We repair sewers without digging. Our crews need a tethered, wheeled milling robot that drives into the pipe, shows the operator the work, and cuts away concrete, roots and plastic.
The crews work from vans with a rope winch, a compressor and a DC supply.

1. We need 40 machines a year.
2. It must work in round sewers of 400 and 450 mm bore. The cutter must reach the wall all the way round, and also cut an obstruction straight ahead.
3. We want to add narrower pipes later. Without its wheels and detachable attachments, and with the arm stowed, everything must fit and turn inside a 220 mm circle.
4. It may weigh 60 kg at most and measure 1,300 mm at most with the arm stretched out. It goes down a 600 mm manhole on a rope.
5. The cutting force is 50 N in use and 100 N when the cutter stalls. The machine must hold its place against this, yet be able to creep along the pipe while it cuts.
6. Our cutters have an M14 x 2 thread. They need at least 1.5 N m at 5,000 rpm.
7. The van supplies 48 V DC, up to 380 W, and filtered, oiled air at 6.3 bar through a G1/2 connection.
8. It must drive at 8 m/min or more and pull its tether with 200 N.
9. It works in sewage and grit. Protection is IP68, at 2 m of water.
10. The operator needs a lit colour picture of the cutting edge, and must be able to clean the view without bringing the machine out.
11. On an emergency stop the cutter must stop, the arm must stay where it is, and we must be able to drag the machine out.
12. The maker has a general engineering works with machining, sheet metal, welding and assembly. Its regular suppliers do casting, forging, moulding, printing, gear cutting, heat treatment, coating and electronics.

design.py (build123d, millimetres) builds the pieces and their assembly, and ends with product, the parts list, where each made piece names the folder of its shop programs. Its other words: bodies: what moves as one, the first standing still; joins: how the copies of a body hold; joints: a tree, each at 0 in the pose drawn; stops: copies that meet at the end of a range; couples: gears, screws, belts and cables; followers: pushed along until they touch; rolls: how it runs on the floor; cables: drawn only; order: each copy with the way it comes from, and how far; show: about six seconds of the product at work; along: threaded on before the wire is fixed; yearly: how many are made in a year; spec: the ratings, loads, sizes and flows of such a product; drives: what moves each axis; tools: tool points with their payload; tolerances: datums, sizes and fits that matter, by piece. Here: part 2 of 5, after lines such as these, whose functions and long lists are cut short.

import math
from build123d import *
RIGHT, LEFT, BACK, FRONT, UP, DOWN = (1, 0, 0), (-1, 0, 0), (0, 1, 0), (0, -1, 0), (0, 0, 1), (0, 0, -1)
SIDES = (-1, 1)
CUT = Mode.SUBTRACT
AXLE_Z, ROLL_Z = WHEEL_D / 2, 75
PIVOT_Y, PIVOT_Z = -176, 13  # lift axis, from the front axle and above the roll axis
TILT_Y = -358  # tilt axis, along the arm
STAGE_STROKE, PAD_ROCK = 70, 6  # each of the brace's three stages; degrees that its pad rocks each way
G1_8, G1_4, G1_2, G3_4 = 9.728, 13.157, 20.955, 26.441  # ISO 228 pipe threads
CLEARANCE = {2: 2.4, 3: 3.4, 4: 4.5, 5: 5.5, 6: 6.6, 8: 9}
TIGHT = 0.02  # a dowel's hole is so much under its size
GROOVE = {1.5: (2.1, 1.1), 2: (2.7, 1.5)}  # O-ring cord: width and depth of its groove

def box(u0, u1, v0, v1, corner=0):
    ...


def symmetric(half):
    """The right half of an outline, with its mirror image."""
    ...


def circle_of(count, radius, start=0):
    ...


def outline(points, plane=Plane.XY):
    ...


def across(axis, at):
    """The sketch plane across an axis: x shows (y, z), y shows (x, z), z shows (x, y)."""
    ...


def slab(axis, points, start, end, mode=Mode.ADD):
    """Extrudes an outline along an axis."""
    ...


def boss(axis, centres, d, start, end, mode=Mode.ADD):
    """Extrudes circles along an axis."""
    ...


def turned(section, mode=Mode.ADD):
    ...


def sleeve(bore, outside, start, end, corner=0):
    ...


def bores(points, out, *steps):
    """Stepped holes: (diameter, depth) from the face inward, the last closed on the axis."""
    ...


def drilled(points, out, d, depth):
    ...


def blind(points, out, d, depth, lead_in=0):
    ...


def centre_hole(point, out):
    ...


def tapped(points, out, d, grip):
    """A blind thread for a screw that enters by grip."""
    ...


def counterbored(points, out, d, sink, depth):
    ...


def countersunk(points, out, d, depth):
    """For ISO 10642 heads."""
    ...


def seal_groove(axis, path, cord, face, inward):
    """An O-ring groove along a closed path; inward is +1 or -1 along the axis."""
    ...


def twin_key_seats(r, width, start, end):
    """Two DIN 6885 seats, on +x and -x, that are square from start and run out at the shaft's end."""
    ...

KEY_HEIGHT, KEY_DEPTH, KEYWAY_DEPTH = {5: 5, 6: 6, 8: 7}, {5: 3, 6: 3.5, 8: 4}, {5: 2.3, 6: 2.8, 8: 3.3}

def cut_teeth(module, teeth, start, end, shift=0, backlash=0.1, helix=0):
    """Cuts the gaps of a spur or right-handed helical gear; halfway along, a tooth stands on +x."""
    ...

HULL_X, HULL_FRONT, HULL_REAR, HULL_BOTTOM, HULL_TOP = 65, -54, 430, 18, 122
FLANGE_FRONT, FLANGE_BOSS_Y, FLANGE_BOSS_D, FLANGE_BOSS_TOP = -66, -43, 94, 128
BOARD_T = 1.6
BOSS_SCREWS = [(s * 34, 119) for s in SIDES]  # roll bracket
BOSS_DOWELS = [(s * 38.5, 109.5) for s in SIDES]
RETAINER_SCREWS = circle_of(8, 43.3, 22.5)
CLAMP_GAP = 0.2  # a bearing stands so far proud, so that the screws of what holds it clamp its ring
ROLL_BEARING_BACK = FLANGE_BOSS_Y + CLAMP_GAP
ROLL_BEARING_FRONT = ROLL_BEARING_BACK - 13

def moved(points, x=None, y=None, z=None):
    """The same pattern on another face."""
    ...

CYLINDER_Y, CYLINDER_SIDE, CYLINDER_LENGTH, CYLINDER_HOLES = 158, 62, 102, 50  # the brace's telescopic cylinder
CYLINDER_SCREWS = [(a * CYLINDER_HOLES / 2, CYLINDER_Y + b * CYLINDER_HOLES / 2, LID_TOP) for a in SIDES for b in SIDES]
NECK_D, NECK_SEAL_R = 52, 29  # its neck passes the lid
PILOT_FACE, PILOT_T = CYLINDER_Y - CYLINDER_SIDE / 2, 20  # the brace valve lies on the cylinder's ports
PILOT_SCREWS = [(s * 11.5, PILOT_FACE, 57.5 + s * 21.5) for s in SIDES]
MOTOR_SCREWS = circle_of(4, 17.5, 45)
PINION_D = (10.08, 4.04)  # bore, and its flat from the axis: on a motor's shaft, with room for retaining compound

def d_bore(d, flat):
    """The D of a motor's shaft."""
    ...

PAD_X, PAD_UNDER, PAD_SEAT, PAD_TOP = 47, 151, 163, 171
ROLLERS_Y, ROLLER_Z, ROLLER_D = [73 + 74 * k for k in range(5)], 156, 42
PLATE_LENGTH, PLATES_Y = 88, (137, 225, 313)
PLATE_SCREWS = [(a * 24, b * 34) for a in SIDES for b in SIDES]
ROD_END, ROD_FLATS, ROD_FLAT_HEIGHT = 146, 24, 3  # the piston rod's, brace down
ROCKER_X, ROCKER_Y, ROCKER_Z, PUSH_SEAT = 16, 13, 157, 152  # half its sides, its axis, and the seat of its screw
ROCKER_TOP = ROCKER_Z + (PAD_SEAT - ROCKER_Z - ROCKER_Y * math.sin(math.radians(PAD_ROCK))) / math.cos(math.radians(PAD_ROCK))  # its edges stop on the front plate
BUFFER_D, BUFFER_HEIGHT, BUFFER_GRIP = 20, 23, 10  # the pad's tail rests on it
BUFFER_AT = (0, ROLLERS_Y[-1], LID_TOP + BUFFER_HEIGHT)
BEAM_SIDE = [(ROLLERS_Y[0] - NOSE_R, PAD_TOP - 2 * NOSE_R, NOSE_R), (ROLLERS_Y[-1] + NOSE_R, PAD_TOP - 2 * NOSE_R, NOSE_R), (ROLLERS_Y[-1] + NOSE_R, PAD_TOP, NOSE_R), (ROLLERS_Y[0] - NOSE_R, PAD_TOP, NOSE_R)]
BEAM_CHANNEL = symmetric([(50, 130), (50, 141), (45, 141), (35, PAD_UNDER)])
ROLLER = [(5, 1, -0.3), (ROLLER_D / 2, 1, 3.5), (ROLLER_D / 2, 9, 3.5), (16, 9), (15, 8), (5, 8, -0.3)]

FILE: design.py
def make_pad_beam():
    with BuildPart() as beam:
        slab("x", BEAM_SIDE, -PAD_X, PAD_X)
        slab("y", BEAM_CHANNEL, 0, HULL_REAR, CUT)  # it straddles the front cover
        slab("x", box(PLATES_Y[0] - PLATE_LENGTH / 2, PLATES_Y[-1] + PLATE_LENGTH / 2, PAD_SEAT, PAD_TOP), -PAD_X, PAD_X, CUT)
        for side, out in zip(SIDES, (LEFT, RIGHT)):
            tapped([(side * PAD_X, y, ROLLER_Z) for y in ROLLERS_Y], out, 6, 11)
        counterbored([(u, y + v, PAD_UNDER) for y in PLATES_Y for u, v in PLATE_SCREWS], DOWN, 4, 4, PAD_SEAT - PAD_UNDER)
        slab("z", box(-ROCKER_X - 0.2, ROCKER_X + 0.2, CYLINDER_Y - ROCKER_Y - 2, CYLINDER_Y + ROCKER_Y + 2, 4.2), PAD_UNDER, PAD_SEAT, CUT)
        drilled([(PAD_X, CYLINDER_Y, ROCKER_Z)], RIGHT, 8 - TIGHT, 2 * PAD_X)  # the rocker's pins; a roller covers each
        drilled([BUFFER_AT], UP, BUFFER_D + 1, BUFFER_AT[2] - PAD_UNDER)
        tapped([BUFFER_AT], DOWN, 6, BUFFER_GRIP)
    return beam.part


PLATE_SECTION = [(0.1 - PLATE_LENGTH / 2, PAD_SEAT), (PLATE_LENGTH / 2 - 0.1, PAD_SEAT), (PLATE_LENGTH / 2 - 0.1, PAD_TOP, -1.5), (0.1 - PLATE_LENGTH / 2, PAD_TOP, -1.5)]


def make_pad_plate():
    with BuildPart() as plate:
        slab("x", PLATE_SECTION, -PAD_X, PAD_X)
        tapped([(x, y, PAD_SEAT) for x, y in PLATE_SCREWS], DOWN, 4, 4)
    return plate.part


def make_front_pad_plate():
    with BuildPart() as plate:
        add(make_pad_plate())
        drilled([(0, CYLINDER_Y - PLATES_Y[0], PAD_TOP)], UP, 28, PAD_TOP - PAD_SEAT)  # over the piston rod's screw
    return plate.part


def make_roller():
    with BuildPart() as roller:
        turned(ROLLER)
    return roller.part


def make_roller_bush():
    with BuildPart() as bush:
        turned([(4.03, 0.2), (7.5, 0.2), (7.5, 1), (5, 1), (5, 9.7), (4.03, 9.7)])
    return bush.part


def make_rocker():
    with BuildPart() as rocker:
        slab("z", box(-ROCKER_X, ROCKER_X, -ROCKER_Y, ROCKER_Y, 4), ROD_END - ROD_FLAT_HEIGHT + 0.2, ROCKER_TOP)
        slab("y", box(-ROD_FLATS / 2 - 0.05, ROD_FLATS / 2 + 0.05, ROD_END - ROD_FLAT_HEIGHT, ROD_END), -ROCKER_Y, ROCKER_Y, CUT)  # over the rod's flats
        counterbored([(0, 0, ROCKER_TOP)], UP, 8, ROCKER_TOP - PUSH_SEAT, ROCKER_TOP - ROD_END)
        drilled([(ROCKER_X, 0, ROCKER_Z)], RIGHT, 8.05, 2 * ROCKER_X)
    return rocker.part


def make_pad_buffer():
    with BuildPart() as buffer:  # stud to -z
        turned([(0, -BUFFER_GRIP), (3, -BUFFER_GRIP, -0.6), (3, 0), (BUFFER_D / 2, 0), (BUFFER_D / 2, BUFFER_HEIGHT, 2), (0, BUFFER_HEIGHT)])
    return buffer.part


CYLINDER_BASE, CYLINDER_FLOOR, NECK_TOP = HULL_TOP - CYLINDER_LENGTH, 27, 140
STAGES, PISTON_LENGTH, STAGE_FLOOR = ((50, 46), (40, 36), (32, 28)), 20, 4  # bore and tube of each; the keys that keep them from turning and the return air's ways lie inside
CYLINDER_THREADS = moved(CYLINDER_SCREWS, z=HULL_TOP)


def stage_bore(k):
    """The bore that stage k runs in, from the top of what holds it."""
    (bore, tube), top, floor = STAGES[k], NECK_TOP + k, CYLINDER_FLOOR + k * STAGE_FLOOR
    gland = top - floor - PISTON_LENGTH - STAGE_STROKE
    bores([(0, CYLINDER_Y, top)], UP, (tube + 0.1, 0), (tube + 0.1, gland), (bore, gland), (bore, top - floor))


def make_brace_cylinder():
    with BuildPart() as cylinder:
        slab("z", box(-CYLINDER_SIDE / 2, CYLINDER_SIDE / 2, PILOT_FACE, PILOT_FACE + CYLINDER_SIDE, 5.5), CYLINDER_BASE, HULL_TOP)
        boss("z", [(0, CYLINDER_Y)], NECK_D, HULL_TOP, NECK_TOP)
        stage_bore(0)
        drilled(CYLINDER_THREADS, UP, 6, 12)
        drilled(PILOT_SCREWS, FRONT, 4, 6.5)
    return cylinder.part


def make_brace_stage(k):
    (bore, tube), foot = STAGES[k], CYLINDER_FLOOR + k * STAGE_FLOOR
    with BuildPart() as stage:
        boss("z", [(0, CYLINDER_Y)], bore - 0.1, foot, foot + PISTON_LENGTH)
        if k + 1 < len(STAGES):
            boss("z", [(0, CYLINDER_Y)], tube, foot, NECK_TOP + k + 1)
            stage_bore(k + 1)
            drilled([(0, CYLINDER_Y, foot)], DOWN, 10, STAGE_FLOOR)  # air for the next stage
        else:
            boss("z", [(0, CYLINDER_Y)], tube, foot, ROD_END)
            for side in SIDES:
                slab("y", box(side * ROD_FLATS / 2, side * tube, ROD_END - ROD_FLAT_HEIGHT, ROD_END), CYLINDER_Y - tube, CYLINDER_Y + tube, CUT)
            drilled([(0, CYLINDER_Y, ROD_END)], UP, 8, 18)
    return stage.part


# ---------------------------------------------------------------- roll joint; on its turned pieces z is the body's y
DISC_D, DISC_FACE, DISC_BACK = 116, -88, -73
SHAFT_FACE, SHAFT_END, ROLL_BORE = -75, -40, 33
DISC_SCREWS, DISC_DOWEL = [(a * 28, b * 38) for a in SIDES for b in SIDES], (0, -44)
DISC_SINK = 9  # depth of its screws' counterbores
DISC_RECESS, DISC_RECESS_DEPTH = box(-7, 7, 38, 44, 2.2), 2
HOSE_Z, TRUNK_Z = -9.5, 13.5  # glands in the disc; each turns past the other, and is tightened on its line before the cheeks go on
CHEEK_IN, CHEEK_OUT = 14, 27
CHEEK_X = (CHEEK_IN + CHEEK_OUT) / 2
CHEEK_SCREWS = [(a * CHEEK_X, b * 24) for a in SIDES for b in SIDES]
HOOD_R, HOOD_SPAN, HOOD_FRONT, HOOD_BACK, HOOD_SCREW_Y = 66, 72, -94, -68, -81
HOOD_RIM_R, HOOD_RIM_T = 70, 4
ROLL_MODULE, ROLL_TEETH, ROLL_PINION_TEETH, ROLL_SHIFT = 1.25, 62, 15, 0.3
ROLL_GEAR_FRONT, ROLL_GEAR_BACK = -34, -20
ROLL_MOTOR_Z = ROLL_Z + ROLL_MODULE * (ROLL_TEETH + ROLL_PINION_TEETH) / 2
ROLL_PLATE, ROLL_MOTOR_FACE, ROLL_MOTOR_LENGTH = -17, -10, 112
GEAR_SCREWS, GEAR_DOWELS = circle_of(6, 20.75), circle_of(2, 20.75, 90)
RETAINER_T = 3
PINION_TEETH_SPAN, PINION_BEARINGS, PINION_SEAT = (9, 24), (2.5, 24.5), 23.98  # from the motor's face; two 6802 spare its gearhead the tooth force
BRIDGE_BACK = ROLL_MOTOR_FACE - PINION_BEARINGS[1]
BRACKET_LEG = [(42.5, 101), (42.5, 128, 4), (27, 128), (27, 115), (39.5, 101)]  # astride gear and retainer
READER_SCREWS = [(x, ROLL_MOTOR_FACE, 105) for x in (-19, -29)]
# A rotary union with a slip ring takes air and current across the joint, so that nothing twists. Its rotor sits in the gear, against the shaft's end; a pin in a fork keeps its stator still
UNION_SEAT, UNION_D, UNION_FRONT, UNION_BACK, UNION_BORE = 32, 45, -4, 56, 8
UNION_PIN, UNION_HOSE_Z, UNION_TRUNK_Z = (24, 107), -7, 11
UNION_SCREW_Y, UNION_SCREW_ANGLE, UNION_FLAT, GEAR_HUB_R = -36.5, 210, 15.3, 29

ROLL_LAND = (60, FLANGE_FRONT - 1, ROLL_BEARING_FRONT)  # ground for the seal: diameter, from, to
ROLL_SHAFT = [(ROLL_BORE / 2, SHAFT_FACE, -1), (53.97, SHAFT_FACE, -0.5), (53.97, ROLL_LAND[1], -0.5), (ROLL_LAND[0] / 2, ROLL_LAND[1]), (ROLL_LAND[0] / 2, ROLL_BEARING_FRONT, -1), (25, ROLL_BEARING_FRONT),
              (25, SHAFT_END, -0.5), (14.5, SHAFT_END, -0.3), (14.5, SHAFT_END - 3), (ROLL_BORE / 2, SHAFT_END - 9)]
ROLL_GEAR_R = ROLL_MODULE * (ROLL_TEETH / 2 + 1 - ROLL_SHIFT)
GEAR_SPIGOT = 50.04  # the recess that centres the gear on the shaft's end
ROLL_GEAR = [(GEAR_SPIGOT / 2, ROLL_BEARING_BACK, -0.3), (GEAR_HUB_R, ROLL_BEARING_BACK, -0.3), (GEAR_HUB_R, ROLL_GEAR_FRONT, 0.8), (ROLL_GEAR_R, ROLL_GEAR_FRONT), (ROLL_GEAR_R, ROLL_GEAR_BACK), (UNION_SEAT / 2, ROLL_GEAR_BACK, -0.3),
             (UNION_SEAT / 2, SHAFT_END + CLAMP_GAP), (GEAR_SPIGOT / 2, SHAFT_END + CLAMP_GAP, 0.5)]
ROLL_PINION_R = ROLL_MODULE * (ROLL_PINION_TEETH / 2 + 1 + ROLL_SHIFT)
ROLL_PINION = [(5.15, PINION_BEARINGS[0]), (7.5, PINION_BEARINGS[0], -0.4), (7.5, PINION_BEARINGS[0] + 5), (8.1, PINION_BEARINGS[0] + 5), (8.1, PINION_TEETH_SPAN[0]), (ROLL_PINION_R, PINION_TEETH_SPAN[0]),
               (ROLL_PINION_R, PINION_TEETH_SPAN[1]), (8.1, PINION_TEETH_SPAN[1]), (8.1, PINION_BEARINGS[1]), (7.5, PINION_BEARINGS[1]), (7.5, PINION_BEARINGS[1] + 5, -0.4), (3.9, PINION_BEARINGS[1] + 5),
               (3.9, 9.5), (5.15, 9.5)]  # z from the motor's face
CARRIER_DISC = [(0, DISC_FACE), (DISC_D / 2, DISC_FACE, -0.8), (DISC_D / 2, DISC_BACK, -0.4), (54, DISC_BACK, -0.4), (54, SHAFT_FACE), (0, SHAFT_FACE)]


def make_roll_shaft():
    with BuildPart() as shaft:
        turned(ROLL_SHAFT)
        seal_groove("z", box(-21.5, 21.5, -21.5, 21.5, 21.5), 2, SHAFT_FACE, 1)
        drilled([(x, y, SHAFT_FACE) for x, y in DISC_SCREWS], DOWN, 8, 8)  # M8
        drilled([(*DISC_DOWEL, SHAFT_FACE)], DOWN, 6 - TIGHT, 8)
        tapped([(x, y, SHAFT_END) for x, y in GEAR_SCREWS], UP, 5, 10)
        blind([(x, y, SHAFT_END) for x, y in GEAR_DOWELS], UP, 4 - TIGHT, 8.2)
    return shaft.part


def make_roll_gear():
    with BuildPart() as gear:
        turned(ROLL_GEAR)
        cut_teeth(ROLL_MODULE, ROLL_TEETH, ROLL_GEAR_FRONT, ROLL_GEAR_BACK, -ROLL_SHIFT)
        boss("z", GEAR_SCREWS, CLEARANCE[5], SHAFT_END, ROLL_GEAR_BACK, CUT)
        boss("z", GEAR_DOWELS, 4.05, SHAFT_END, ROLL_GEAR_BACK, CUT)
        with BuildSketch(Plane.YZ.rotated((0, 0, UNION_SCREW_ANGLE))):  # M4, for the union's set screw
            with Locations((0, UNION_SCREW_Y)):
                Circle(2)
        extrude(amount=GEAR_HUB_R + 1, mode=CUT)
    return gear.part


def make_union_stator():
    pin, seat, floor = Vector(-UNION_PIN[0], UNION_PIN[1] - ROLL_Z), UNION_SEAT / 2 + 0.05, UNION_BACK - 12
    with BuildPart() as stator:  # its bearings, seals and rings are not drawn
        with BuildSketch(Plane((0, 0, UNION_FRONT), x_dir=pin)):  # fork
            Rectangle(pin.length + 4, 10, align=(Align.MIN, Align.CENTER))
            with Locations((pin.length + 3, 0)):
                SlotCenterToCenter(8, 4.2, mode=CUT)
        extrude(amount=2)
        boss("z", [(0, 0)], UNION_D, UNION_FRONT, UNION_BACK)
        turned([(0, UNION_FRONT), (seat, UNION_FRONT), (seat, UNION_FRONT + 6), (seat + 2, UNION_FRONT + 6), (seat + 2, floor), (0, floor)], CUT)
        bores([(0, 0, UNION_BACK)], UP, (G1_4, 0), (G1_4, 10), (UNION_BORE, 10), (UNION_BORE, UNION_BACK - floor))
    return stator.part


def make_union_rotor():
    r, end = UNION_SEAT / 2 - 0.02, UNION_BACK - 12.05
    with BuildPart() as rotor:
        turned([(0, SHAFT_END), (r, SHAFT_END, -0.4), (r, UNION_FRONT + 6.05), (r + 2, UNION_FRONT + 6.05), (r + 2, end), (UNION_BORE / 2, end), (UNION_BORE / 2, SHAFT_END + 22), (0, SHAFT_END + 22)])
        bores([(0, UNION_HOSE_Z, SHAFT_END)], DOWN, (16, 0), (12.2, 3), (12.2, 32))  # 12 mm push-in, with a lead-in
        with BuildSketch(Plane.XY.offset(SHAFT_END)):  # flat for the set screw
            with PolarLocations(UNION_FLAT + 1, 1, UNION_SCREW_ANGLE):
                Rectangle(2, 12)
        extrude(amount=8, mode=CUT)
    return rotor.part


def make_roll_pinion():
    with BuildPart() as pinion:
        turned(ROLL_PINION)
        cut_teeth(ROLL_MODULE, ROLL_PINION_TEETH, *PINION_TEETH_SPAN, ROLL_SHIFT)
        extrude(d_bore(*PINION_D), amount=30, mode=CUT)
    return pinion.part


def make_bearing_retainer():
    with BuildPart() as ring:
        turned(sleeve(73, FLANGE_BOSS_D - 0.6, 0, RETAINER_T))
        boss("z", RETAINER_SCREWS, CLEARANCE[3], 0, RETAINER_T, CUT)
    return ring.part


def make_roll_bracket():
    with BuildPart() as bracket:
        slab("y", symmetric([(42.5, 101), (42.5, 128, 4), (22, 128, 5), (22, 144, 6)]), ROLL_PLATE, ROLL_MOTOR_FACE)
        for side in SIDES:
            slab("y", [(side * x, *rest) for x, *rest in BRACKET_LEG], BRIDGE_BACK, ROLL_PLATE)
        bores([(0, ROLL_MOTOR_FACE, ROLL_MOTOR_Z)], BACK, (28, 0), (28, PINION_BEARINGS[0]), (PINION_SEAT, PINION_BEARINGS[0]), (PINION_SEAT, ROLL_MOTOR_FACE - ROLL_PLATE))
        countersunk([(u, ROLL_PLATE, ROLL_MOTOR_Z + v) for u, v in MOTOR_SCREWS], FRONT, 4, ROLL_MOTOR_FACE - ROLL_PLATE)
        drilled([(x, ROLL_MOTOR_FACE, z) for x, z in BOSS_SCREWS], BACK, CLEARANCE[6], ROLL_MOTOR_FACE - BRIDGE_BACK)
        blind([(x, BRIDGE_BACK, z) for x, z in BOSS_DOWELS], FRONT, 4.05, 7)
        drilled(READER_SCREWS, BACK, 3, ROLL_MOTOR_FACE - ROLL_PLATE)  # M3
        boss("y", [UNION_PIN], 4 - TIGHT, ROLL_PLATE, ROLL_MOTOR_FACE, CUT)
    return bracket.part


def make_pinion_bridge():
    with BuildPart() as bridge:  # between the flange and the bracket's legs
        slab("y", symmetric([(10, 108, 7), (14.5, 119, 3.2), (27, 119, 3.2), *BRACKET_LEG[3:], *BRACKET_LEG[:2], (15, 128, 3.2), (15, 138.5, 7)]), BRIDGE_BACK - 5, BRIDGE_BACK)
        for side in SIDES:
            slab("y", [(side * x, *rest) for x, *rest in BRACKET_LEG], FLANGE_BOSS_Y, BRIDGE_BACK - 5)
        bores([(0, BRIDGE_BACK, ROLL_MOTOR_Z)], BACK, (PINION_SEAT + 0.6, 0), (PINION_SEAT, 0.3), (PINION_SEAT, 5))
        boss("y", BOSS_SCREWS, CLEARANCE[6], FLANGE_BOSS_Y, BRIDGE_BACK, CUT)
        boss("y", BOSS_DOWELS, 4.05, FLANGE_BOSS_Y, BRIDGE_BACK, CUT)
    return bridge.part


def make_roll_reader():
    with BuildPart() as reader:
        slab("y", box(-33, -15, 91, 108.5, 1), ROLL_MOTOR_FACE, ROLL_MOTOR_FACE + 4)
        slab("y", box(-29, -20, 91, 100), ROLL_PLATE - 0.5, ROLL_MOTOR_FACE)
        drilled(READER_SCREWS, FRONT, CLEARANCE[3], 4)
    return reader.part


def make_carrier_disc():
    thick = SHAFT_FACE - DISC_FACE
    with BuildPart() as disc:
        turned(CARRIER_DISC)
        counterbored([(x, y, DISC_FACE) for x, y in DISC_SCREWS], DOWN, 8, DISC_SINK, thick)
        counterbored([(x, y, SHAFT_FACE) for x, y in CHEEK_SCREWS], UP, 6, 6.5, thick)
        drilled([(0, HOSE_Z, DISC_FACE)], DOWN, 20, thick)  # gland M20 x 1.5
        drilled([(0, TRUNK_Z, DISC_FACE)], DOWN, 12, thick)  # gland M12 x 1.5
        blind([(*DISC_DOWEL, SHAFT_FACE)], UP, 6.1, 7)
        blind([(s * CHEEK_X, 0, DISC_FACE) for s in SIDES], DOWN, 6 - TIGHT, 8.2)
        tapped([(0, DISC_D / 2, HOOD_SCREW_Y)], BACK, 6, 8.5)
        slab("z", DISC_RECESS, DISC_FACE, DISC_FACE + DISC_RECESS_DEPTH, CUT)
    return disc.part


def make_hood():
    a = math.radians(HOOD_SPAN)
    with BuildPart() as hood:  # it throws grit off the roll seal
        for radius, length in ((HOOD_R, HOOD_BACK - HOOD_FRONT), (HOOD_RIM_R, HOOD_RIM_T)):
            with BuildSketch(across("y", HOOD_BACK)):
                Circle(radius)
                Circle(DISC_D / 2, mode=CUT)
                Polygon((0, 0), (-99 * math.sin(a), 99 * math.cos(a)), (-99, -99), (99, -99), (99 * math.sin(a), 99 * math.cos(a)), align=None, mode=CUT)
            extrude(amount=length)
        bores([(0, HOOD_SCREW_Y, HOOD_R)], UP, (2.24 * 6, 0), (2.24 * 6, 0.5), (CLEARANCE[6], 0.5 + (2.24 * 6 - CLEARANCE[6]) / 2), (CLEARANCE[6], 14))
    return hood.part


PIVOT_D, PIVOT_PIN, CHEEK_R = 25, 40, 20.5


def make_cheek():
    half = (CHEEK_OUT - CHEEK_IN) / 2
    with BuildPart() as cheek:
        slab("x", [(DISC_FACE, -30.5), (DISC_FACE, 30.5), (DISC_FACE - 40, 30.5, 20), (PIVOT_Y + 25, PIVOT_Z + CHEEK_R, 20), (PIVOT_Y - CHEEK_R, PIVOT_Z + CHEEK_R, CHEEK_R),
                   (PIVOT_Y - CHEEK_R, PIVOT_Z - CHEEK_R, CHEEK_R), (PIVOT_Y + 10, PIVOT_Z - CHEEK_R, 20), (DISC_FACE - 22, -30.5, 20)], -half, half)
        bores([(half, PIVOT_Y, PIVOT_Z)], RIGHT, (PIVOT_D + 1, 0), (PIVOT_D, 0.5), (PIVOT_D, 2 * half - 0.5), (PIVOT_D + 1, 2 * half))
        drilled([(0, PIVOT_Y, PIVOT_Z + CHEEK_R)], UP, 6 - TIGHT, 2 * CHEEK_R)
        tapped([(0, DISC_FACE, z) for x, z in CHEEK_SCREWS[:2]], BACK, 6, 13.5)
        blind([(0, DISC_FACE, 0)], BACK, 6.1, 9, 0.5)
    return cheek.part


# ---------------------------------------------------------------- worm drive, the same for lift and tilt; z runs along the worm, +x points to its wheel
WORM_MODULE, WORM_PITCH_D, LIFT_TEETH, TILT_TEETH = 1.5, 17.8, 44, 28
WORM_ANGLE = math.degrees(math.asin(WORM_MODULE / WORM_PITCH_D))  # under 5 degrees: it holds the arm without power
WORM_LEAD = math.pi * WORM_MODULE / math.cos(math.radians(WORM_ANGLE))
WORM_R, WORM_ROOT, WORM_HALF = WORM_PITCH_D / 2 + WORM_MODULE, WORM_PITCH_D / 2 - 1.25 * WORM_MODULE, 13
WORM_TIP = 1.1  # width of the thread's groove at its root
WORM_BEARING = 21  # two 7901 face to face, from here outward; the rated lift's 2.1 kN of thrust counts as 1.0 kN, of the 1.8 that one bears at rest
WORM_SHIM = 0.5  # under the motor's flange; it is chosen, from 0.05 to 0.75, so that the spigot leaves the worm 0 to 0.02 of float when the screws are tight
WORM_SEAT = WORM_BEARING + 6  # the bearings' outer faces: one lies on the carrier's shoulder, the other on the motor's spigot
WORM_MOTOR_FACE = -WORM_SEAT - 10
CARRIER_HALF, CARRIER_FACE, CARRIER_END = 16, WORM_MOTOR_FACE + WORM_SHIM, 29.5
CARRIER_SCREWS = [(a * 12, b * 25.5) for a in SIDES for b in SIDES]
REGISTER_X, REGISTER_HALF, REGISTER_R = (-11, -1), 20, 3.5  # a pad on each housing's floor stands in a pocket of the carrier: it locates the worm and takes its thrust
REGISTER_HEIGHT, REGISTER_POCKET, REGISTER_PLAY = 2.5, 2.7, 0.04  # the play comes off each side of the pad; the edges of both are broken 0.3 as a lead-in
REGISTER = box(*REGISTER_X, -REGISTER_HALF, REGISTER_HALF, REGISTER_R)
WORM_MOTOR_SCREWS, WORM_MOTOR_LENGTH = [(a * 13.3, b * 13.3) for a in SIDES for b in SIDES], 120
WHEEL_WIDTH, WORM_BACKLASH = 14, 0.05
LIFT_CENTRES, TILT_CENTRES = 42, 30

WORM = [(0, -34), (5.8, -34, -0.5), (5.8, -27.5), (6, -27), (6, -WORM_BEARING), (6.9, -WORM_BEARING), (6.9, -WORM_HALF - 3.5), (WORM_R, -WORM_HALF), (WORM_R, WORM_HALF), (6.9, WORM_HALF + 3.5),
        (6.9, WORM_BEARING), (6, WORM_BEARING), (6, 27, -0.5), (0, 27)]


def make_worm():
    depth = WORM_R + 0.3 - WORM_ROOT
    mouth, first = WORM_TIP / 2 + depth * math.tan(math.radians(20)), -4 * WORM_LEAD
    with BuildPart() as worm:
        turned(WORM)
        centre_hole((0, 0, WORM[-1][1]), UP)
        groove = outline([(WORM_ROOT, first - WORM_TIP / 2), (WORM_ROOT + depth, first - mouth), (WORM_ROOT + depth, first + mouth), (WORM_ROOT, first + WORM_TIP / 2)], Plane.XZ)
        turn = sweep(groove, Edge.make_helix(WORM_LEAD, WORM_LEAD, WORM_ROOT, (0, 0, first)), is_frenet=True, mode=Mode.PRIVATE)
        for k in range(8):
            add(turn.moved(Pos(0, 0, k * WORM_LEAD)), mode=CUT)
        slab("z", box(-7, 7, -1.8, 1.8), -34, -28, CUT)  # slot for the motor's tongue
    return worm.part


def register_pad(y, z, toward):
    """The pad's outline on a housing, by the middle of the worm; toward is +1 if the wheel lies above it, else -1."""
    half = REGISTER_HALF - REGISTER_PLAY
    return box(y - half, y + half, z + toward * (REGISTER_X[0] + REGISTER_PLAY), z + toward * (REGISTER_X[1] - REGISTER_PLAY), REGISTER_R - REGISTER_PLAY)


def make_worm_carrier():
    with BuildPart() as carrier:
        slab("z", box(-CARRIER_HALF, CARRIER_HALF, -CARRIER_HALF, CARRIER_HALF), CARRIER_FACE, CARRIER_END)
        bores([(0, 0, CARRIER_FACE)], DOWN, (25, 0), (24, 0.5), (24, WORM_SEAT - CARRIER_FACE), (19, WORM_SEAT - CARRIER_FACE), (19, CARRIER_END - CARRIER_FACE))
        boss("y", [(35.5, 0)], 62, -CARRIER_HALF, CARRIER_HALF, CUT)  # room for the wheel
        tapped([(x, y, CARRIER_FACE) for x, y in WORM_MOTOR_SCREWS], DOWN, 3, 6 - WORM_SHIM)
        for side, out in zip(SIDES, (FRONT, BACK)):  # either side lies on a housing's floor
            tapped([(x, side * CARRIER_HALF, z) for x, z in CARRIER_SCREWS], out, 4, 6.5)
            slab("y", REGISTER, side * CARRIER_HALF, side * (CARRIER_HALF - REGISTER_POCKET), CUT)
    return carrier.part


def make_worm_motor():
    end = WORM_MOTOR_FACE - WORM_MOTOR_LENGTH
    with BuildPart() as motor:  # its spigot holds the worm's bearings
        turned([(10, -WORM_SEAT), (11.98, -WORM_SEAT, -0.4), (11.98, WORM_MOTOR_FACE), (15.9, WORM_MOTOR_FACE), (15.9, end + 12), (13, end + 12), (13, end, -1), (0, end)])
        slab("z", box(-CARRIER_HALF, CARRIER_HALF, -CARRIER_HALF, CARRIER_HALF), WORM_MOTOR_FACE - 4, WORM_MOTOR_FACE)
        boss("z", [(0, 0)], 22, end, -WORM_SEAT - 0.5)
        bores([(0, 0, -WORM_SEAT)], UP, (20, 0), (20, 9), (10.1, 9), (10.1, 17))
        boss("z", WORM_MOTOR_SCREWS, 3.2, WORM_MOTOR_FACE - 4, WORM_MOTOR_FACE, CUT)
    return motor.part


def make_worm_motor_shaft():
    with BuildPart() as shaft:
        boss("z", [(0, 0)], 10, -43.9, -28.3)
        for side in SIDES:
            slab("z", box(-6, 6, side * 1.75, side * 6), -34.3, -28, CUT)
    return shaft.part


def wheel_radius(teeth):
    """Over the rims that stand each side of the throat."""
    return WORM_MODULE * (teeth / 2 / math.cos(math.radians(WORM_ANGLE)) + 1) + 0.4


LIFT_WHEEL = [(PIVOT_D / 2, -7, -0.4), (wheel_radius(LIFT_TEETH), -7), (wheel_radius(LIFT_TEETH), 7), (22, 7), (22, 11, -0.5), (PIVOT_D / 2, 11, -0.4)]
TILT_WHEEL = [(10, -9, -0.4), (15, -9), (15, -7), (wheel_radius(TILT_TEETH), -7), (wheel_radius(TILT_TEETH), 7), (10, 7, -0.4)]


def make_worm_wheel(section, teeth, centres, key):
    """Throated, so that the worm bears along a line: about 515 MPa at the rated torques, of the 660 that this bronze bears. Its hollow flanks are drawn as a helical gear's"""
    bore, rim = section[0][0], wheel_radius(teeth)
    with BuildPart() as wheel:
        turned(section)
        Torus(centres, WORM_PITCH_D / 2 - WORM_MODULE, mode=CUT)  # throat
        cut_teeth(WORM_MODULE, teeth, -WHEEL_WIDTH / 2, WHEEL_WIDTH / 2, 0, WORM_BACKLASH, WORM_ANGLE)
        with BuildSketch(Plane.XZ) as roots:  # they follow the worm's tip
            with Locations((rim - 2.5, 0)):
                Rectangle(5, WHEEL_WIDTH)
            with Locations((centres, 0)):
                Circle(WORM_R + 0.3, mode=CUT)
        revolve(roots.sketch, Axis.Z)
        slab("z", box(-bore - KEYWAY_DEPTH[key], bore + KEYWAY_DEPTH[key], -key / 2, key / 2), section[0][1], section[-1][1], CUT)  # two keyways
    return wheel.part


# ---------------------------------------------------------------- arm; its origin lies on the arm's centre line, under the lift axis
ARM_NEAR, ARM_FAR, ARM_FRONT, ARM_REAR, ARM_Z = -66, 41, -230, 44, 54
NOTCH_X, NOTCH_Y, LUG_R = 28, -40, 26  # the fork round the cheeks
LIFT_FLOOR, BAY_FLOOR = -33.5, -24
LIFT_WORM_X, LIFT_WORM_Z = LIFT_FLOOR - CARRIER_HALF, PIVOT_Z - LIFT_CENTRES
LIFT_POCKET = box(ARM_FRONT + 8, ARM_REAR - 5.5, -48.5, 48.5, 6.5)
LIFT_SEAL = box(ARM_FRONT + 5, ARM_REAR - 2.8, -51.2, 51.2, 8)
POSTS = [(y, -5) for y in (-72, -158)]  # they carry the cover's screws
TAIL_SCREW, TAIL_X = (34, -10), -57  # a third holds the cover's thin end on its seal
TAIL_RELIEF = 0.3  # under the cover's boss, so that this screw draws the cover onto the rim beside it
TAIL_LOBE = [(TAIL_SCREW[0] + y, TAIL_SCREW[1] + z, *corner) for z, y, *corner in symmetric([(4.3, -4.3, 4.3), (4.3, 4.5, 4.5), (10, 4.5), (10, 6)])]
TRUNK_SOCKET, TILT_SOCKET, CAMERA_SOCKET = (-104, -5.5), (-190, -22), (-57, 20)  # sealed plugs part the arm's modules
HOSE_IN, TRUNK_IN = (0, -18), (-6, 32)  # x and z of the holes in the bay's rear wall
HOSE_SLOT, HOSE_SLOT_END = box(-4, 14, -42, ARM_Z + 10, 8.5), -180  # the hose rises and falls in it as the head tilts
ARM_BOARD, ARM_BOARD_AT = (150, 42), (LIFT_FLOOR - 3, -134, 24.5)
ARM_BOARD_HOLES = [(a * 71, b * 17) for a in SIDES for b in SIDES]

ARM_BOARD_SCREWS, ARM_BOARD_GRIP = [(LIFT_FLOOR, ARM_BOARD_AT[1] + u, ARM_BOARD_AT[2] + v) for u, v in ARM_BOARD_HOLES], 5.4
WEB_X, WEB_FRONT, RAIL_Z = -40, -264, 68  # the web that carries the camera
BRACKET_SCREWS, KNOB_AT = [(-225, 60.5), (-245, 60.5)], (-255, -43)
KEEL_X, KEEL_HEIGHT, SKID_SCREWS = 37.5, 14, [(-58, -61), (-186, -61)]
ARM_SCREWS, ARM_DOWEL = [(-222, -47), (-156, 48), (-156, -48), (-48, 40), (-48, -40)], (-100, -48)
COVER_FLAT_X, COVER_FLAT = -84, (-224, -34, 22)  # from y, to y, half its height

PIVOT_SEAT, TRUNNION_SEAT, CAMERA_SEAT = 41.98, 23.98, 20.99  # press seats of the 6905, 6901 and 6702
PIVOT_BEARINGS, LIFT_KEYS = 33, 42.5  # two 6905 and two keys 8 x 7 x 18, from here outward
PIVOT_SHAFT = [(0, -46), (PIVOT_D / 2, -46, -1), (PIVOT_D / 2, -43.3), (11.95, -43.3), (11.95, -42), (PIVOT_D / 2, -42), (PIVOT_D / 2, 60.5), (11.95, 60.5), (11.95, 61.8), (PIVOT_D / 2, 61.8),
               (PIVOT_D / 2, 64.5, -0.5), (0, 64.5)]  # z toward the near side
SEALED_SEAT = [(PIVOT_SEAT + 1, 0), (PIVOT_SEAT, 0.5), (PIVOT_SEAT, 8.5), (37, 8.5), (37, 9), (28.2, 9), (28.2, 11.5), (25.3, 11.5)]  # a 6905 that stands 0.5 proud, over an O-ring 25 x 2


def make_pivot_shaft():
    with BuildPart() as shaft:
        turned(PIVOT_SHAFT)
        twin_key_seats(PIVOT_D / 2, 8, LIFT_KEYS, PIVOT_SHAFT[-1][1])
        drilled([(PIVOT_D / 2, 0, s * CHEEK_X) for s in SIDES], RIGHT, 6, PIVOT_D)
        drilled([(0, 0, 64.5)], UP, 6.1, 2.5)  # for the sensor's magnet
    return shaft.part


def make_lift_housing():
    with BuildPart() as housing:
        slab("x", box(ARM_FRONT, ARM_REAR, -ARM_Z, ARM_Z, 5), ARM_NEAR, -NOTCH_X)
        slab("x", [(ARM_FRONT, -ARM_Z, 5), (NOTCH_Y, -ARM_Z), (NOTCH_Y, ARM_Z), (ARM_FRONT, ARM_Z, 5)], -NOTCH_X, ARM_FAR)
        slab("x", [(NOTCH_Y, PIVOT_Z - LUG_R), (LUG_R, PIVOT_Z - LUG_R, LUG_R), (LUG_R, PIVOT_Z + LUG_R, LUG_R), (NOTCH_Y, PIVOT_Z + LUG_R)], NOTCH_X, ARM_FAR)
        slab("x", [(WEB_FRONT, -ARM_Z, 5), (-200, -ARM_Z), (-100, 0), (-100, ARM_Z), (-125, ARM_Z, 30), (-205, RAIL_Z, 30), (WEB_FRONT, RAIL_Z, 5)], WEB_X, WEB_X + 10)
        slab("z", box(-KEEL_X, KEEL_X, -200, -44, 5), -ARM_Z - KEEL_HEIGHT, -ARM_Z)
        slab("z", box(-24, 24, -192, -52, 9), -ARM_Z - KEEL_HEIGHT, -ARM_Z, CUT)
        slab("x", LIFT_POCKET, ARM_NEAR, LIFT_FLOOR, CUT)
        boss("x", [(0, PIVOT_Z)], 2 * LUG_R, -41.5, LIFT_FLOOR)
        slab("x", register_pad(0, LIFT_WORM_Z, 1), LIFT_FLOOR - REGISTER_HEIGHT, LIFT_FLOOR)
        boss("x", POSTS, 12, ARM_NEAR, LIFT_FLOOR)
        slab("x", TAIL_LOBE, TAIL_X + TAIL_RELIEF, LIFT_FLOOR)
        slab("x", box(-216, -56, -42, 42, 11), BAY_FLOOR, ARM_FAR, CUT)  # wet bay for the hose's slack
        bores([(-41.5, 0, PIVOT_Z)], LEFT, *SEALED_SEAT, (25.3, 41.5 - NOTCH_X))
        bores([(41.5, 0, PIVOT_Z)], RIGHT, (46.2, 0), (46.2, 0.5 + GROOVE[1.5][1]), (PIVOT_SEAT, 0.5 + GROOVE[1.5][1]), *SEALED_SEAT[2:], (25.3, 41.5 - NOTCH_X))
        seal_groove("x", LIFT_SEAL, 1.5, ARM_NEAR, 1)
        drilled([(ARM_FAR, CARRIER_SCREWS[2][1], LIFT_WORM_Z + CARRIER_SCREWS[2][0])], RIGHT, 17, ARM_FAR - NOTCH_X)  # way for countersink and key
        countersunk([(-NOTCH_X, y, LIFT_WORM_Z + z) for z, y in CARRIER_SCREWS], RIGHT, 4, -NOTCH_X - LIFT_FLOOR)
        countersunk([(-NOTCH_X, *TAIL_SCREW)], RIGHT, 4, -NOTCH_X - TAIL_X)
        drilled([(BAY_FLOOR, y, z) for y, z in POSTS], RIGHT, CLEARANCE[5], BAY_FLOOR - ARM_NEAR)
        drilled([(BAY_FLOOR, y, z) for y, z in (TRUNK_SOCKET, TILT_SOCKET)], RIGHT, 12, BAY_FLOOR - LIFT_FLOOR)  # sockets M12 x 1.5
        drilled([(CAMERA_SOCKET[0], ARM_FRONT, CAMERA_SOCKET[1])], FRONT, 12, 8)
        slab("y", HOSE_SLOT, ARM_FRONT, HOSE_SLOT_END, CUT)
        drilled([(HOSE_IN[0], NOTCH_Y, HOSE_IN[1])], BACK, 20.1, 16)  # these two take bushes
        drilled([(TRUNK_IN[0], NOTCH_Y, TRUNK_IN[1])], BACK, 14.1, 22)
        tapped(ARM_BOARD_SCREWS, LEFT, 3, ARM_BOARD_GRIP)
        drilled([(WEB_X, y, z) for y, z in BRACKET_SCREWS], LEFT, 5, 10)  # M5
        drilled([(WEB_X, *KNOB_AT)], LEFT, 6, 10)  # M6
        for side, out in zip(SIDES, (LEFT, RIGHT)):
            tapped([(side * KEEL_X, y, z) for y, z in SKID_SCREWS], out, 5, 7.5)
        tapped([(ARM_FAR, y, z) for y, z in ARM_SCREWS], RIGHT, 6, 15)
        blind([(ARM_FAR, *ARM_DOWEL)], RIGHT, 6 - TIGHT, 8.2)
    return housing.part


def make_hose_bush(bore):
    with BuildPart() as bush:  # its flange lies on z = 0
        turned([(bore / 2, -16, -0.4), (bore / 2 + 1, -16), (bore / 2 + 1, 0), (bore / 2 + 4, 0), (bore / 2 + 4, 1), (bore / 2, 1, 0.8)])
    return bush.part


SENSOR_D, SENSOR_T = 18, 3
COVER_RIM_X = ARM_NEAR - 2
COVER_MARKS = [(COVER_FLAT_X, y, -26.5) for y in (-150, -162)]


def make_lift_cover():
    front, rear, half = COVER_FLAT
    with BuildPart() as cover:
        with BuildSketch(across("x", COVER_RIM_X)):
            with Locations(((ARM_FRONT - 2 + ARM_REAR) / 2, 0)):
                Rectangle(ARM_REAR - ARM_FRONT + 2, 2 * ARM_Z)
        with BuildSketch(across("x", COVER_FLAT_X)):
            with Locations(((front + rear) / 2, 0)):
                Rectangle(rear - front, 2 * half)
        loft()
        slab("x", box(ARM_FRONT - 2, ARM_REAR, -ARM_Z, ARM_Z), COVER_RIM_X, ARM_NEAR)
        slab("x", box(ARM_FRONT - 2, ARM_REAR, -ARM_Z, ARM_Z, 5), COVER_FLAT_X, ARM_NEAR, Mode.INTERSECT)
        slab("x", box(-218, -18, -36, 36, 9), -72, ARM_NEAR, CUT)
        boss("x", POSTS, 12, -72, ARM_NEAR)
        boss("x", [TAIL_SCREW], 8, ARM_NEAR, TAIL_X)
        slab("x", box(-24, 0, PIVOT_Z - 2.5, PIVOT_Z + 2.5), ARM_NEAR - SENSOR_T, ARM_NEAR, CUT)  # the sensor's lead
        drilled([(ARM_NEAR, 0, PIVOT_Z)], RIGHT, SENSOR_D + 0.1, SENSOR_T)
        tapped([(ARM_NEAR, y, z) for y, z in POSTS], RIGHT, 5, 8)
        tapped([(TAIL_X, *TAIL_SCREW)], RIGHT, 4, 6)
        blind(COVER_MARKS, LEFT, 2.5, 5)
    return cover.part


def make_arm_board():
    with BuildPart() as board:
        slab("z", box(-ARM_BOARD[0] / 2, ARM_BOARD[0] / 2, -ARM_BOARD[1] / 2, ARM_BOARD[1] / 2), 0, BOARD_T)
        boss("z", ARM_BOARD_HOLES, 3.2, 0, BOARD_T, CUT)
    return board.part


TILT_SPLIT, TILT_COVER_X, TILT_FLOOR = 58, 83, 47
TILT_NOSE, TILT_TOP, TILT_COVER_REAR = 40, 58, -166
TILT_WORM_X = TILT_FLOOR + CARRIER_HALF
TILT_COVER_SCREWS = [(-365, 55.2), (-305, 55.2), (-235, 55.2), (-168.8, 30), (-168.8, -15), (-235, -37.2), (-305, -37.2), (TILT_Y - 10, -35.8), (TILT_Y - 36.4, -7.5), (TILT_Y - 37.2, 30)]
TILT_COVER_DOWELS = [(-330, -37.2), (-330, 55.2)]
OIL_SCREWS = [(TILT_Y + y, z) for y, z in circle_of(1, 28.6, 205) + circle_of(1, 28.6, 280)]
TILT_BEARING, TILT_KEYS, TRUNNION_END = 45, 54, 79  # a 6905 and two keys 6 x 6 x 16 from here, a 6901 up to the end


def tilt_outline(inset):
    """The tilt cover's edge, or a line so far inside it."""
    front, rear, bottom, top = TILT_Y - TILT_NOSE + inset, TILT_COVER_REAR - inset, inset - TILT_NOSE, TILT_TOP - inset
    return [(front, bottom, TILT_NOSE - inset), (rear, bottom, 13.5 - inset), (rear, top, 13.5 - inset), (front, top, 13.5 - inset)]


def make_tilt_housing():
    nose, _, top, brow = tilt_outline(0)
    with BuildPart() as housing:
        slab("x", [nose, (-250, -TILT_NOSE, 15), (-234, -ARM_Z, 15), (-36, -ARM_Z, 15), (-20, PIVOT_Z - LUG_R, 15), (LUG_R, PIVOT_Z - LUG_R, LUG_R), (LUG_R, PIVOT_Z + LUG_R, LUG_R), (-15, PIVOT_Z + LUG_R, 15),
                   (-36, ARM_Z, 15), (-150, ARM_Z, 15), (-165, TILT_TOP, 15), brow], ARM_FAR, TILT_SPLIT)
        slab("x", tilt_outline(9), TILT_FLOOR, TILT_SPLIT, CUT)
        boss("x", [(TILT_Y, 0)], 49, TILT_FLOOR, TILT_BEARING + 8.5)
        slab("x", register_pad(TILT_Y, TILT_CENTRES, -1), TILT_FLOOR, TILT_FLOOR + REGISTER_HEIGHT)
        bores([(TILT_BEARING + 8.5, TILT_Y, 0)], RIGHT, *SEALED_SEAT, (25.3, TILT_BEARING + 8.5 - ARM_FAR))
        bores([(ARM_FAR, 0, PIVOT_Z)], LEFT, (42.1, 0), (42.1, 1), (37, 1), (37, 6))  # over the far pivot bearing
        seal_groove("x", tilt_outline(6.8), 1.5, TILT_SPLIT, -1)
        counterbored([(TILT_SPLIT, y, z) for y, z in ARM_SCREWS], RIGHT, 6, 7, TILT_SPLIT - ARM_FAR)
        boss("x", POSTS, 11, ARM_FAR, TILT_SPLIT, CUT)  # ways to the lift cover's screws; the bay drains by them
        countersunk([(ARM_FAR, TILT_Y + y, TILT_CENTRES + z) for z, y in CARRIER_SCREWS], LEFT, 4, TILT_FLOOR - ARM_FAR)
        drilled([(ARM_FAR, *TILT_SOCKET)], LEFT, 12, TILT_FLOOR - ARM_FAR)  # socket M12 x 1.5
        blind([(ARM_FAR, *ARM_DOWEL)], LEFT, 6.1, 9, 0.5)
        tapped([(TILT_SPLIT, y, z) for y, z in TILT_COVER_SCREWS], RIGHT, 3, 7)
        blind([(TILT_SPLIT, y, z) for y, z in TILT_COVER_DOWELS], RIGHT, 3 - TIGHT, 6.2)
        bores([(ARM_FAR, y, z) for y, z in OIL_SCREWS], LEFT, (2.24 * 4, 0), (4, 0.62 * 4), (4, TILT_FLOOR - ARM_FAR))  # M4, to fill and drain the grease
    return housing.part


TILT_SCREW_SEAT = 71
TILT_BEVEL, PLATE_BEVEL = 8, 3.5  # on tilt cover and camera plate: the stowed arm rolls inside a circle of 198


def bevel_top(x, z, size, start, end):
    """Bevels an upper outer edge that runs along y."""
    slab("y", [(x, z - size), (x, z), (x - math.copysign(size, x), z)], start, end, CUT)


def make_tilt_cover():
    with BuildPart() as cover:
        slab("x", tilt_outline(0), TILT_SPLIT, TILT_COVER_X)
        bevel_top(TILT_COVER_X, TILT_TOP, TILT_BEVEL, TILT_Y - TILT_NOSE, TILT_COVER_REAR)
        boss("x", [(TILT_Y, 0)], 76, TILT_COVER_X, TILT_COVER_X + 2)
        slab("x", tilt_outline(9), TILT_SPLIT, TILT_COVER_X - 3, CUT)
        boss("x", [(TILT_Y, 0)], 32, TRUNNION_END - 6, TILT_COVER_X - 3)
        bores([(TRUNNION_END - 6, TILT_Y, 0)], LEFT, (TRUNNION_SEAT + 1, 0), (TRUNNION_SEAT, 0.5), (TRUNNION_SEAT, 6), (SENSOR_D + 0.1, 6), (SENSOR_D + 0.1, 6.8 + SENSOR_T))  # a 6901, and the sensor behind it
        slab("x", box(TILT_Y + 4, TILT_Y + 24, -2.75, 2.75, 2.75), TRUNNION_END - 6, TRUNNION_END + 3, CUT)  # the sensor's lead
        bores([(TILT_COVER_X + 2, y, z) for y, z in TILT_COVER_SCREWS], RIGHT, (8, 0), (8, TILT_COVER_X + 2 - TILT_SCREW_SEAT), (CLEARANCE[3], TILT_COVER_X + 2 - TILT_SCREW_SEAT),
              (CLEARANCE[3], TILT_COVER_X + 2 - TILT_SPLIT))  # notches for the screws' heads
        blind([(TILT_SPLIT, y, z) for y, z in TILT_COVER_DOWELS], LEFT, 3.05, 5.2)
    return cover.part


SKID_T, SKID_Z, SKID_FRONT, SKID_SLIT, SKID_HOLE = 2.5, -74, -315, -262, (-309, -42)
SKID_WALL = [(0, SKID_Z + 2 * SKID_T), (0, -54.5, 4), (-276, -54.5), (-282, -33, 10), (-332, -33, 15), (-332, -58, 8), (SKID_FRONT - 3, SKID_Z + 2 * SKID_T + 1), (SKID_FRONT, SKID_Z + 2 * SKID_T + 1),
             (SKID_FRONT, SKID_Z + 2 * SKID_T)]


def make_skid():
    outside, bend = KEEL_X + SKID_T, SKID_Z + 2 * SKID_T
    with BuildPart() as skid:
        slab("y", [(-outside, bend), (-outside, SKID_Z, 2 * SKID_T), (outside, SKID_Z, 2 * SKID_T), (outside, bend), (KEEL_X, bend), (KEEL_X, SKID_Z + SKID_T, SKID_T), (-KEEL_X, SKID_Z + SKID_T, SKID_T),
                   (-KEEL_X, bend)], SKID_FRONT, 0)
        for start in (-outside, KEEL_X):
            slab("x", SKID_WALL, start, start + SKID_T)
        slab("x", box(SKID_SLIT - 1.25, SKID_SLIT + 1.25, bend + 3, 0, 1.25), -outside, outside, CUT)  # lets the tabs spring
        boss("x", [*SKID_SCREWS, SKID_HOLE], CLEARANCE[5], -outside, outside, CUT)
    return skid.part


# ---------------------------------------------------------------- spindle; z runs along it from the tilt axis
CASE_R, CASE_BOTTOM, CASE_TOP, CASE_FLAT = 39, -43, 48, 34
MOTOR_R, LINER_BOTTOM, LINER_TOP, PLATE_T, FRONT_PLATE_T = 27, -19, 38, 10, 5
STACK_R = MOTOR_R - 0.05  # end plates and the collar's spigot slip into the case
LINER_BORE, ECCENTRIC, CONTACT = 45, 3, 230  # the rotor all but touches the liner at the angle CONTACT
ROTOR_R, VANES, VANE_T, VANE_ROOT = 19.4, 5, 3, 8.8
PORT_R, INLET_ANGLE = 20, CONTACT + 55  # the inlet lies on the far side, so that the hose has room to bend at every tilt
INLET, EXHAUST = (circle_of(1, PORT_R, angle)[0] for angle in (INLET_ANGLE, CONTACT - 75))  # G1/4 in, G1/2 out
LINER_PIN = circle_of(1, 23.3, CONTACT)[0]
NOZZLE_TAP_Z = -34
TRUNNION_SCREWS, TRUNNION_FACE = [(a * 14, b * 13.5) for a in SIDES for b in SIDES], 39.5
COLLAR_TOP, COLLAR_SEAT, COLLAR_LEDGE, COLLAR_FLAT = 86, 56, 68, 30
COLLAR_CIRCLE, COLLAR_START = 33, 352
COLLAR_SCREWS = circle_of(4, COLLAR_CIRCLE, COLLAR_START)[:3]
CUTTER_Z, CUTTER_TOP, SEGMENT_WIDTH, SEGMENTS = 92, 123, 12, 6
CASE_MARKS, LOCK_HOLE = [(x, -CASE_R, CASE_TOP - 4) for x in (-5, 0, 5)], (8.5, 0, COLLAR_TOP + 2.6)
SPINDLE_BEARINGS = (LINER_TOP + FRONT_PLATE_T, LINER_TOP + FRONT_PLATE_T + 10)  # two 7003 face to face
SPINDLE_CLIP = SPINDLE_BEARINGS[1] + 11  # over a shim that is chosen to leave the rotor no float
# The collar's screws seat it on the case. Its spigot holds plates and liner by the front plate's rim, over the liner's wall, through a shim that is chosen to leave them no play.
# Only a wave spring's 270 N bears on the bearings and the middle of the plate, which gives under 0.01 of the rotor's 0.05 end clearance
STACK_SHIM, SPRING_ROOM, SPRING_T = 0.5, 3, 1.35
ROTOR_ENDS = LINER_BOTTOM + 0.05, LINER_TOP - 0.05  # rotor, liner, sleeve and front plate are ground to length; the front bearings alone place the rotor, and the rear one floats in its plate
SPIGOT_END, SPRING_Z = SPINDLE_BEARINGS[0] + STACK_SHIM, SPINDLE_BEARINGS[1] + 10
# A flinger turns over the collar's neck, with its skirt in a gutter that drains into two of the screws' notches. Under the neck a twin-lip seal runs on a hardened, ground land
COLLAR_NECK, NECK_R, GUTTER_R, GUTTER_Z, LABYRINTH = COLLAR_TOP - 2.5, 17, 22, COLLAR_TOP - 5, 0.4
SEAL_LIP, VENT_AT = COLLAR_NECK - 1.2, (COLLAR_FLAT, 7.5, 73.5)  # the seal goes in from below, under a lip; the vent lets out what leaks past the front plate
ROTOR_LAND = (17, SEAL_LIP - 10, COLLAR_NECK)  # diameter, from, to
COLLAR_SEAL_Z = CASE_TOP - GROOVE[1.5][1]
NOSE_LENGTH = 18  # M14 x 2

TRUNNION = [(0, CASE_FLAT - 2.5), (6.98, CASE_FLAT - 2.5, -0.5), (6.98, CASE_FLAT), (26, CASE_FLAT, -0.3), (26, TRUNNION_FACE, -0.5), (12.5, TRUNNION_FACE), (12.5, TILT_BEARING + 9, -0.8), (10, TILT_BEARING + 9), (10, 70),
            (9.5, 70), (9.5, 71.3), (10, 71.3), (10, 72.6, -0.3), (7.5, 72.6), (7.5, TRUNNION_END - 6), (6, TRUNNION_END - 6), (6, TRUNNION_END, -0.5), (0, TRUNNION_END)]  # z is the arm's x
SPINDLE_CASE = [(0, CASE_BOTTOM), (CASE_R, CASE_BOTTOM, 3), (CASE_R, CASE_TOP, -0.4), (MOTOR_R + 2.1, CASE_TOP), (MOTOR_R + 2.1, COLLAR_SEAL_Z), (MOTOR_R, COLLAR_SEAL_Z, -0.3), (MOTOR_R, LINER_BOTTOM - PLATE_T),
                (11.5, LINER_BOTTOM - PLATE_T), (11.5, LINER_BOTTOM - PLATE_T - 1), (0, LINER_BOTTOM - PLATE_T - 1)]
SPINDLE_COLLAR = [(17.5, SPIGOT_END, -0.5), (STACK_R, SPIGOT_END, -0.5), (STACK_R, CASE_TOP), (CASE_R, CASE_TOP), (CASE_R, CASE_TOP + 10), (31, COLLAR_TOP), (GUTTER_R, COLLAR_TOP), (GUTTER_R, COLLAR_NECK),
                  (12, COLLAR_NECK), (12, SEAL_LIP), (15, SEAL_LIP), (15, SPRING_Z + SPRING_ROOM, -0.5), (17.5, SPRING_Z + SPRING_ROOM)]
FLINGER = [(8.485, COLLAR_NECK + LABYRINTH, -0.3), (NECK_R + LABYRINTH, COLLAR_NECK + LABYRINTH), (NECK_R + LABYRINTH, GUTTER_Z + 0.5), (GUTTER_R - 2.5, GUTTER_Z + 0.5), (GUTTER_R - 2.5, COLLAR_TOP + LABYRINTH, -0.5),
           (8.485, COLLAR_TOP + LABYRINTH)]
LINER = [(0, LINER_BOTTOM), (MOTOR_R - 0.02, LINER_BOTTOM, -0.4), (MOTOR_R - 0.02, LINER_TOP, -0.4), (0, LINER_TOP)]
REAR_PLATE = [(11, LINER_BOTTOM - PLATE_T, -0.4), (STACK_R, LINER_BOTTOM - PLATE_T, -0.6), (STACK_R, LINER_BOTTOM, -0.3), (6.1, LINER_BOTTOM), (6.1, LINER_BOTTOM - 3.5), (11, LINER_BOTTOM - 3.5)]
FRONT_PLATE = [(10.6, LINER_TOP), (STACK_R, LINER_TOP, -0.3), (STACK_R, SPINDLE_BEARINGS[0], -0.3), (14, SPINDLE_BEARINGS[0]), (14, SPINDLE_BEARINGS[0] - 1), (10.6, SPINDLE_BEARINGS[0] - 1)]
ROTOR = [(0, LINER_BOTTOM - PLATE_T), (5, LINER_BOTTOM - PLATE_T, -0.5), (5, LINER_BOTTOM - 4), (6, LINER_BOTTOM - 4), (6, ROTOR_ENDS[0]), (ROTOR_R, ROTOR_ENDS[0]), (ROTOR_R, ROTOR_ENDS[1]),
         (8.5, ROTOR_ENDS[1]), (8.5, SPINDLE_CLIP - 0.1), (8.1, SPINDLE_CLIP - 0.1), (8.1, SPINDLE_CLIP + 1), (8.5, SPINDLE_CLIP + 1), (8.5, CUTTER_Z, -0.3),
         (5.5, CUTTER_Z), (5.5, CUTTER_Z + 4), (7, CUTTER_Z + 4), (7, CUTTER_Z + NOSE_LENGTH, -1.2), (0, CUTTER_Z + NOSE_LENGTH)]
ROTOR_SLEEVE = sleeve(17.02, 21.1, ROTOR_ENDS[1], SPINDLE_BEARINGS[0], -0.3)  # sets the rotor's end float
CUTTER_BODY = [(0, CUTTER_Z), (37, CUTTER_Z, -1), (37, 114, 14), (8, CUTTER_TOP, 20), (0, CUTTER_TOP)]
INNER_SEGMENT = [(13, 117), (35, 107), (39.5, 115, -0.6), (33, 122.5), (13, 126.5, -0.6)]
OUTER_SEGMENT = [(27, 110), (35, 97), (44, 97, -0.6), (44, 111), (37, 121, -0.6), (29, 119)]


def make_trunnion():
    with BuildPart() as trunnion:
        turned(TRUNNION)
        twin_key_seats(10, 6, TILT_KEYS, TRUNNION_END)
        countersunk([(x, y, TRUNNION_FACE) for x, y in TRUNNION_SCREWS], UP, 5, TRUNNION_FACE - CASE_FLAT)
        drilled([(0, 0, TRUNNION_END)], UP, 6.1, 2.5)  # for the sensor's magnet
    return trunnion.part
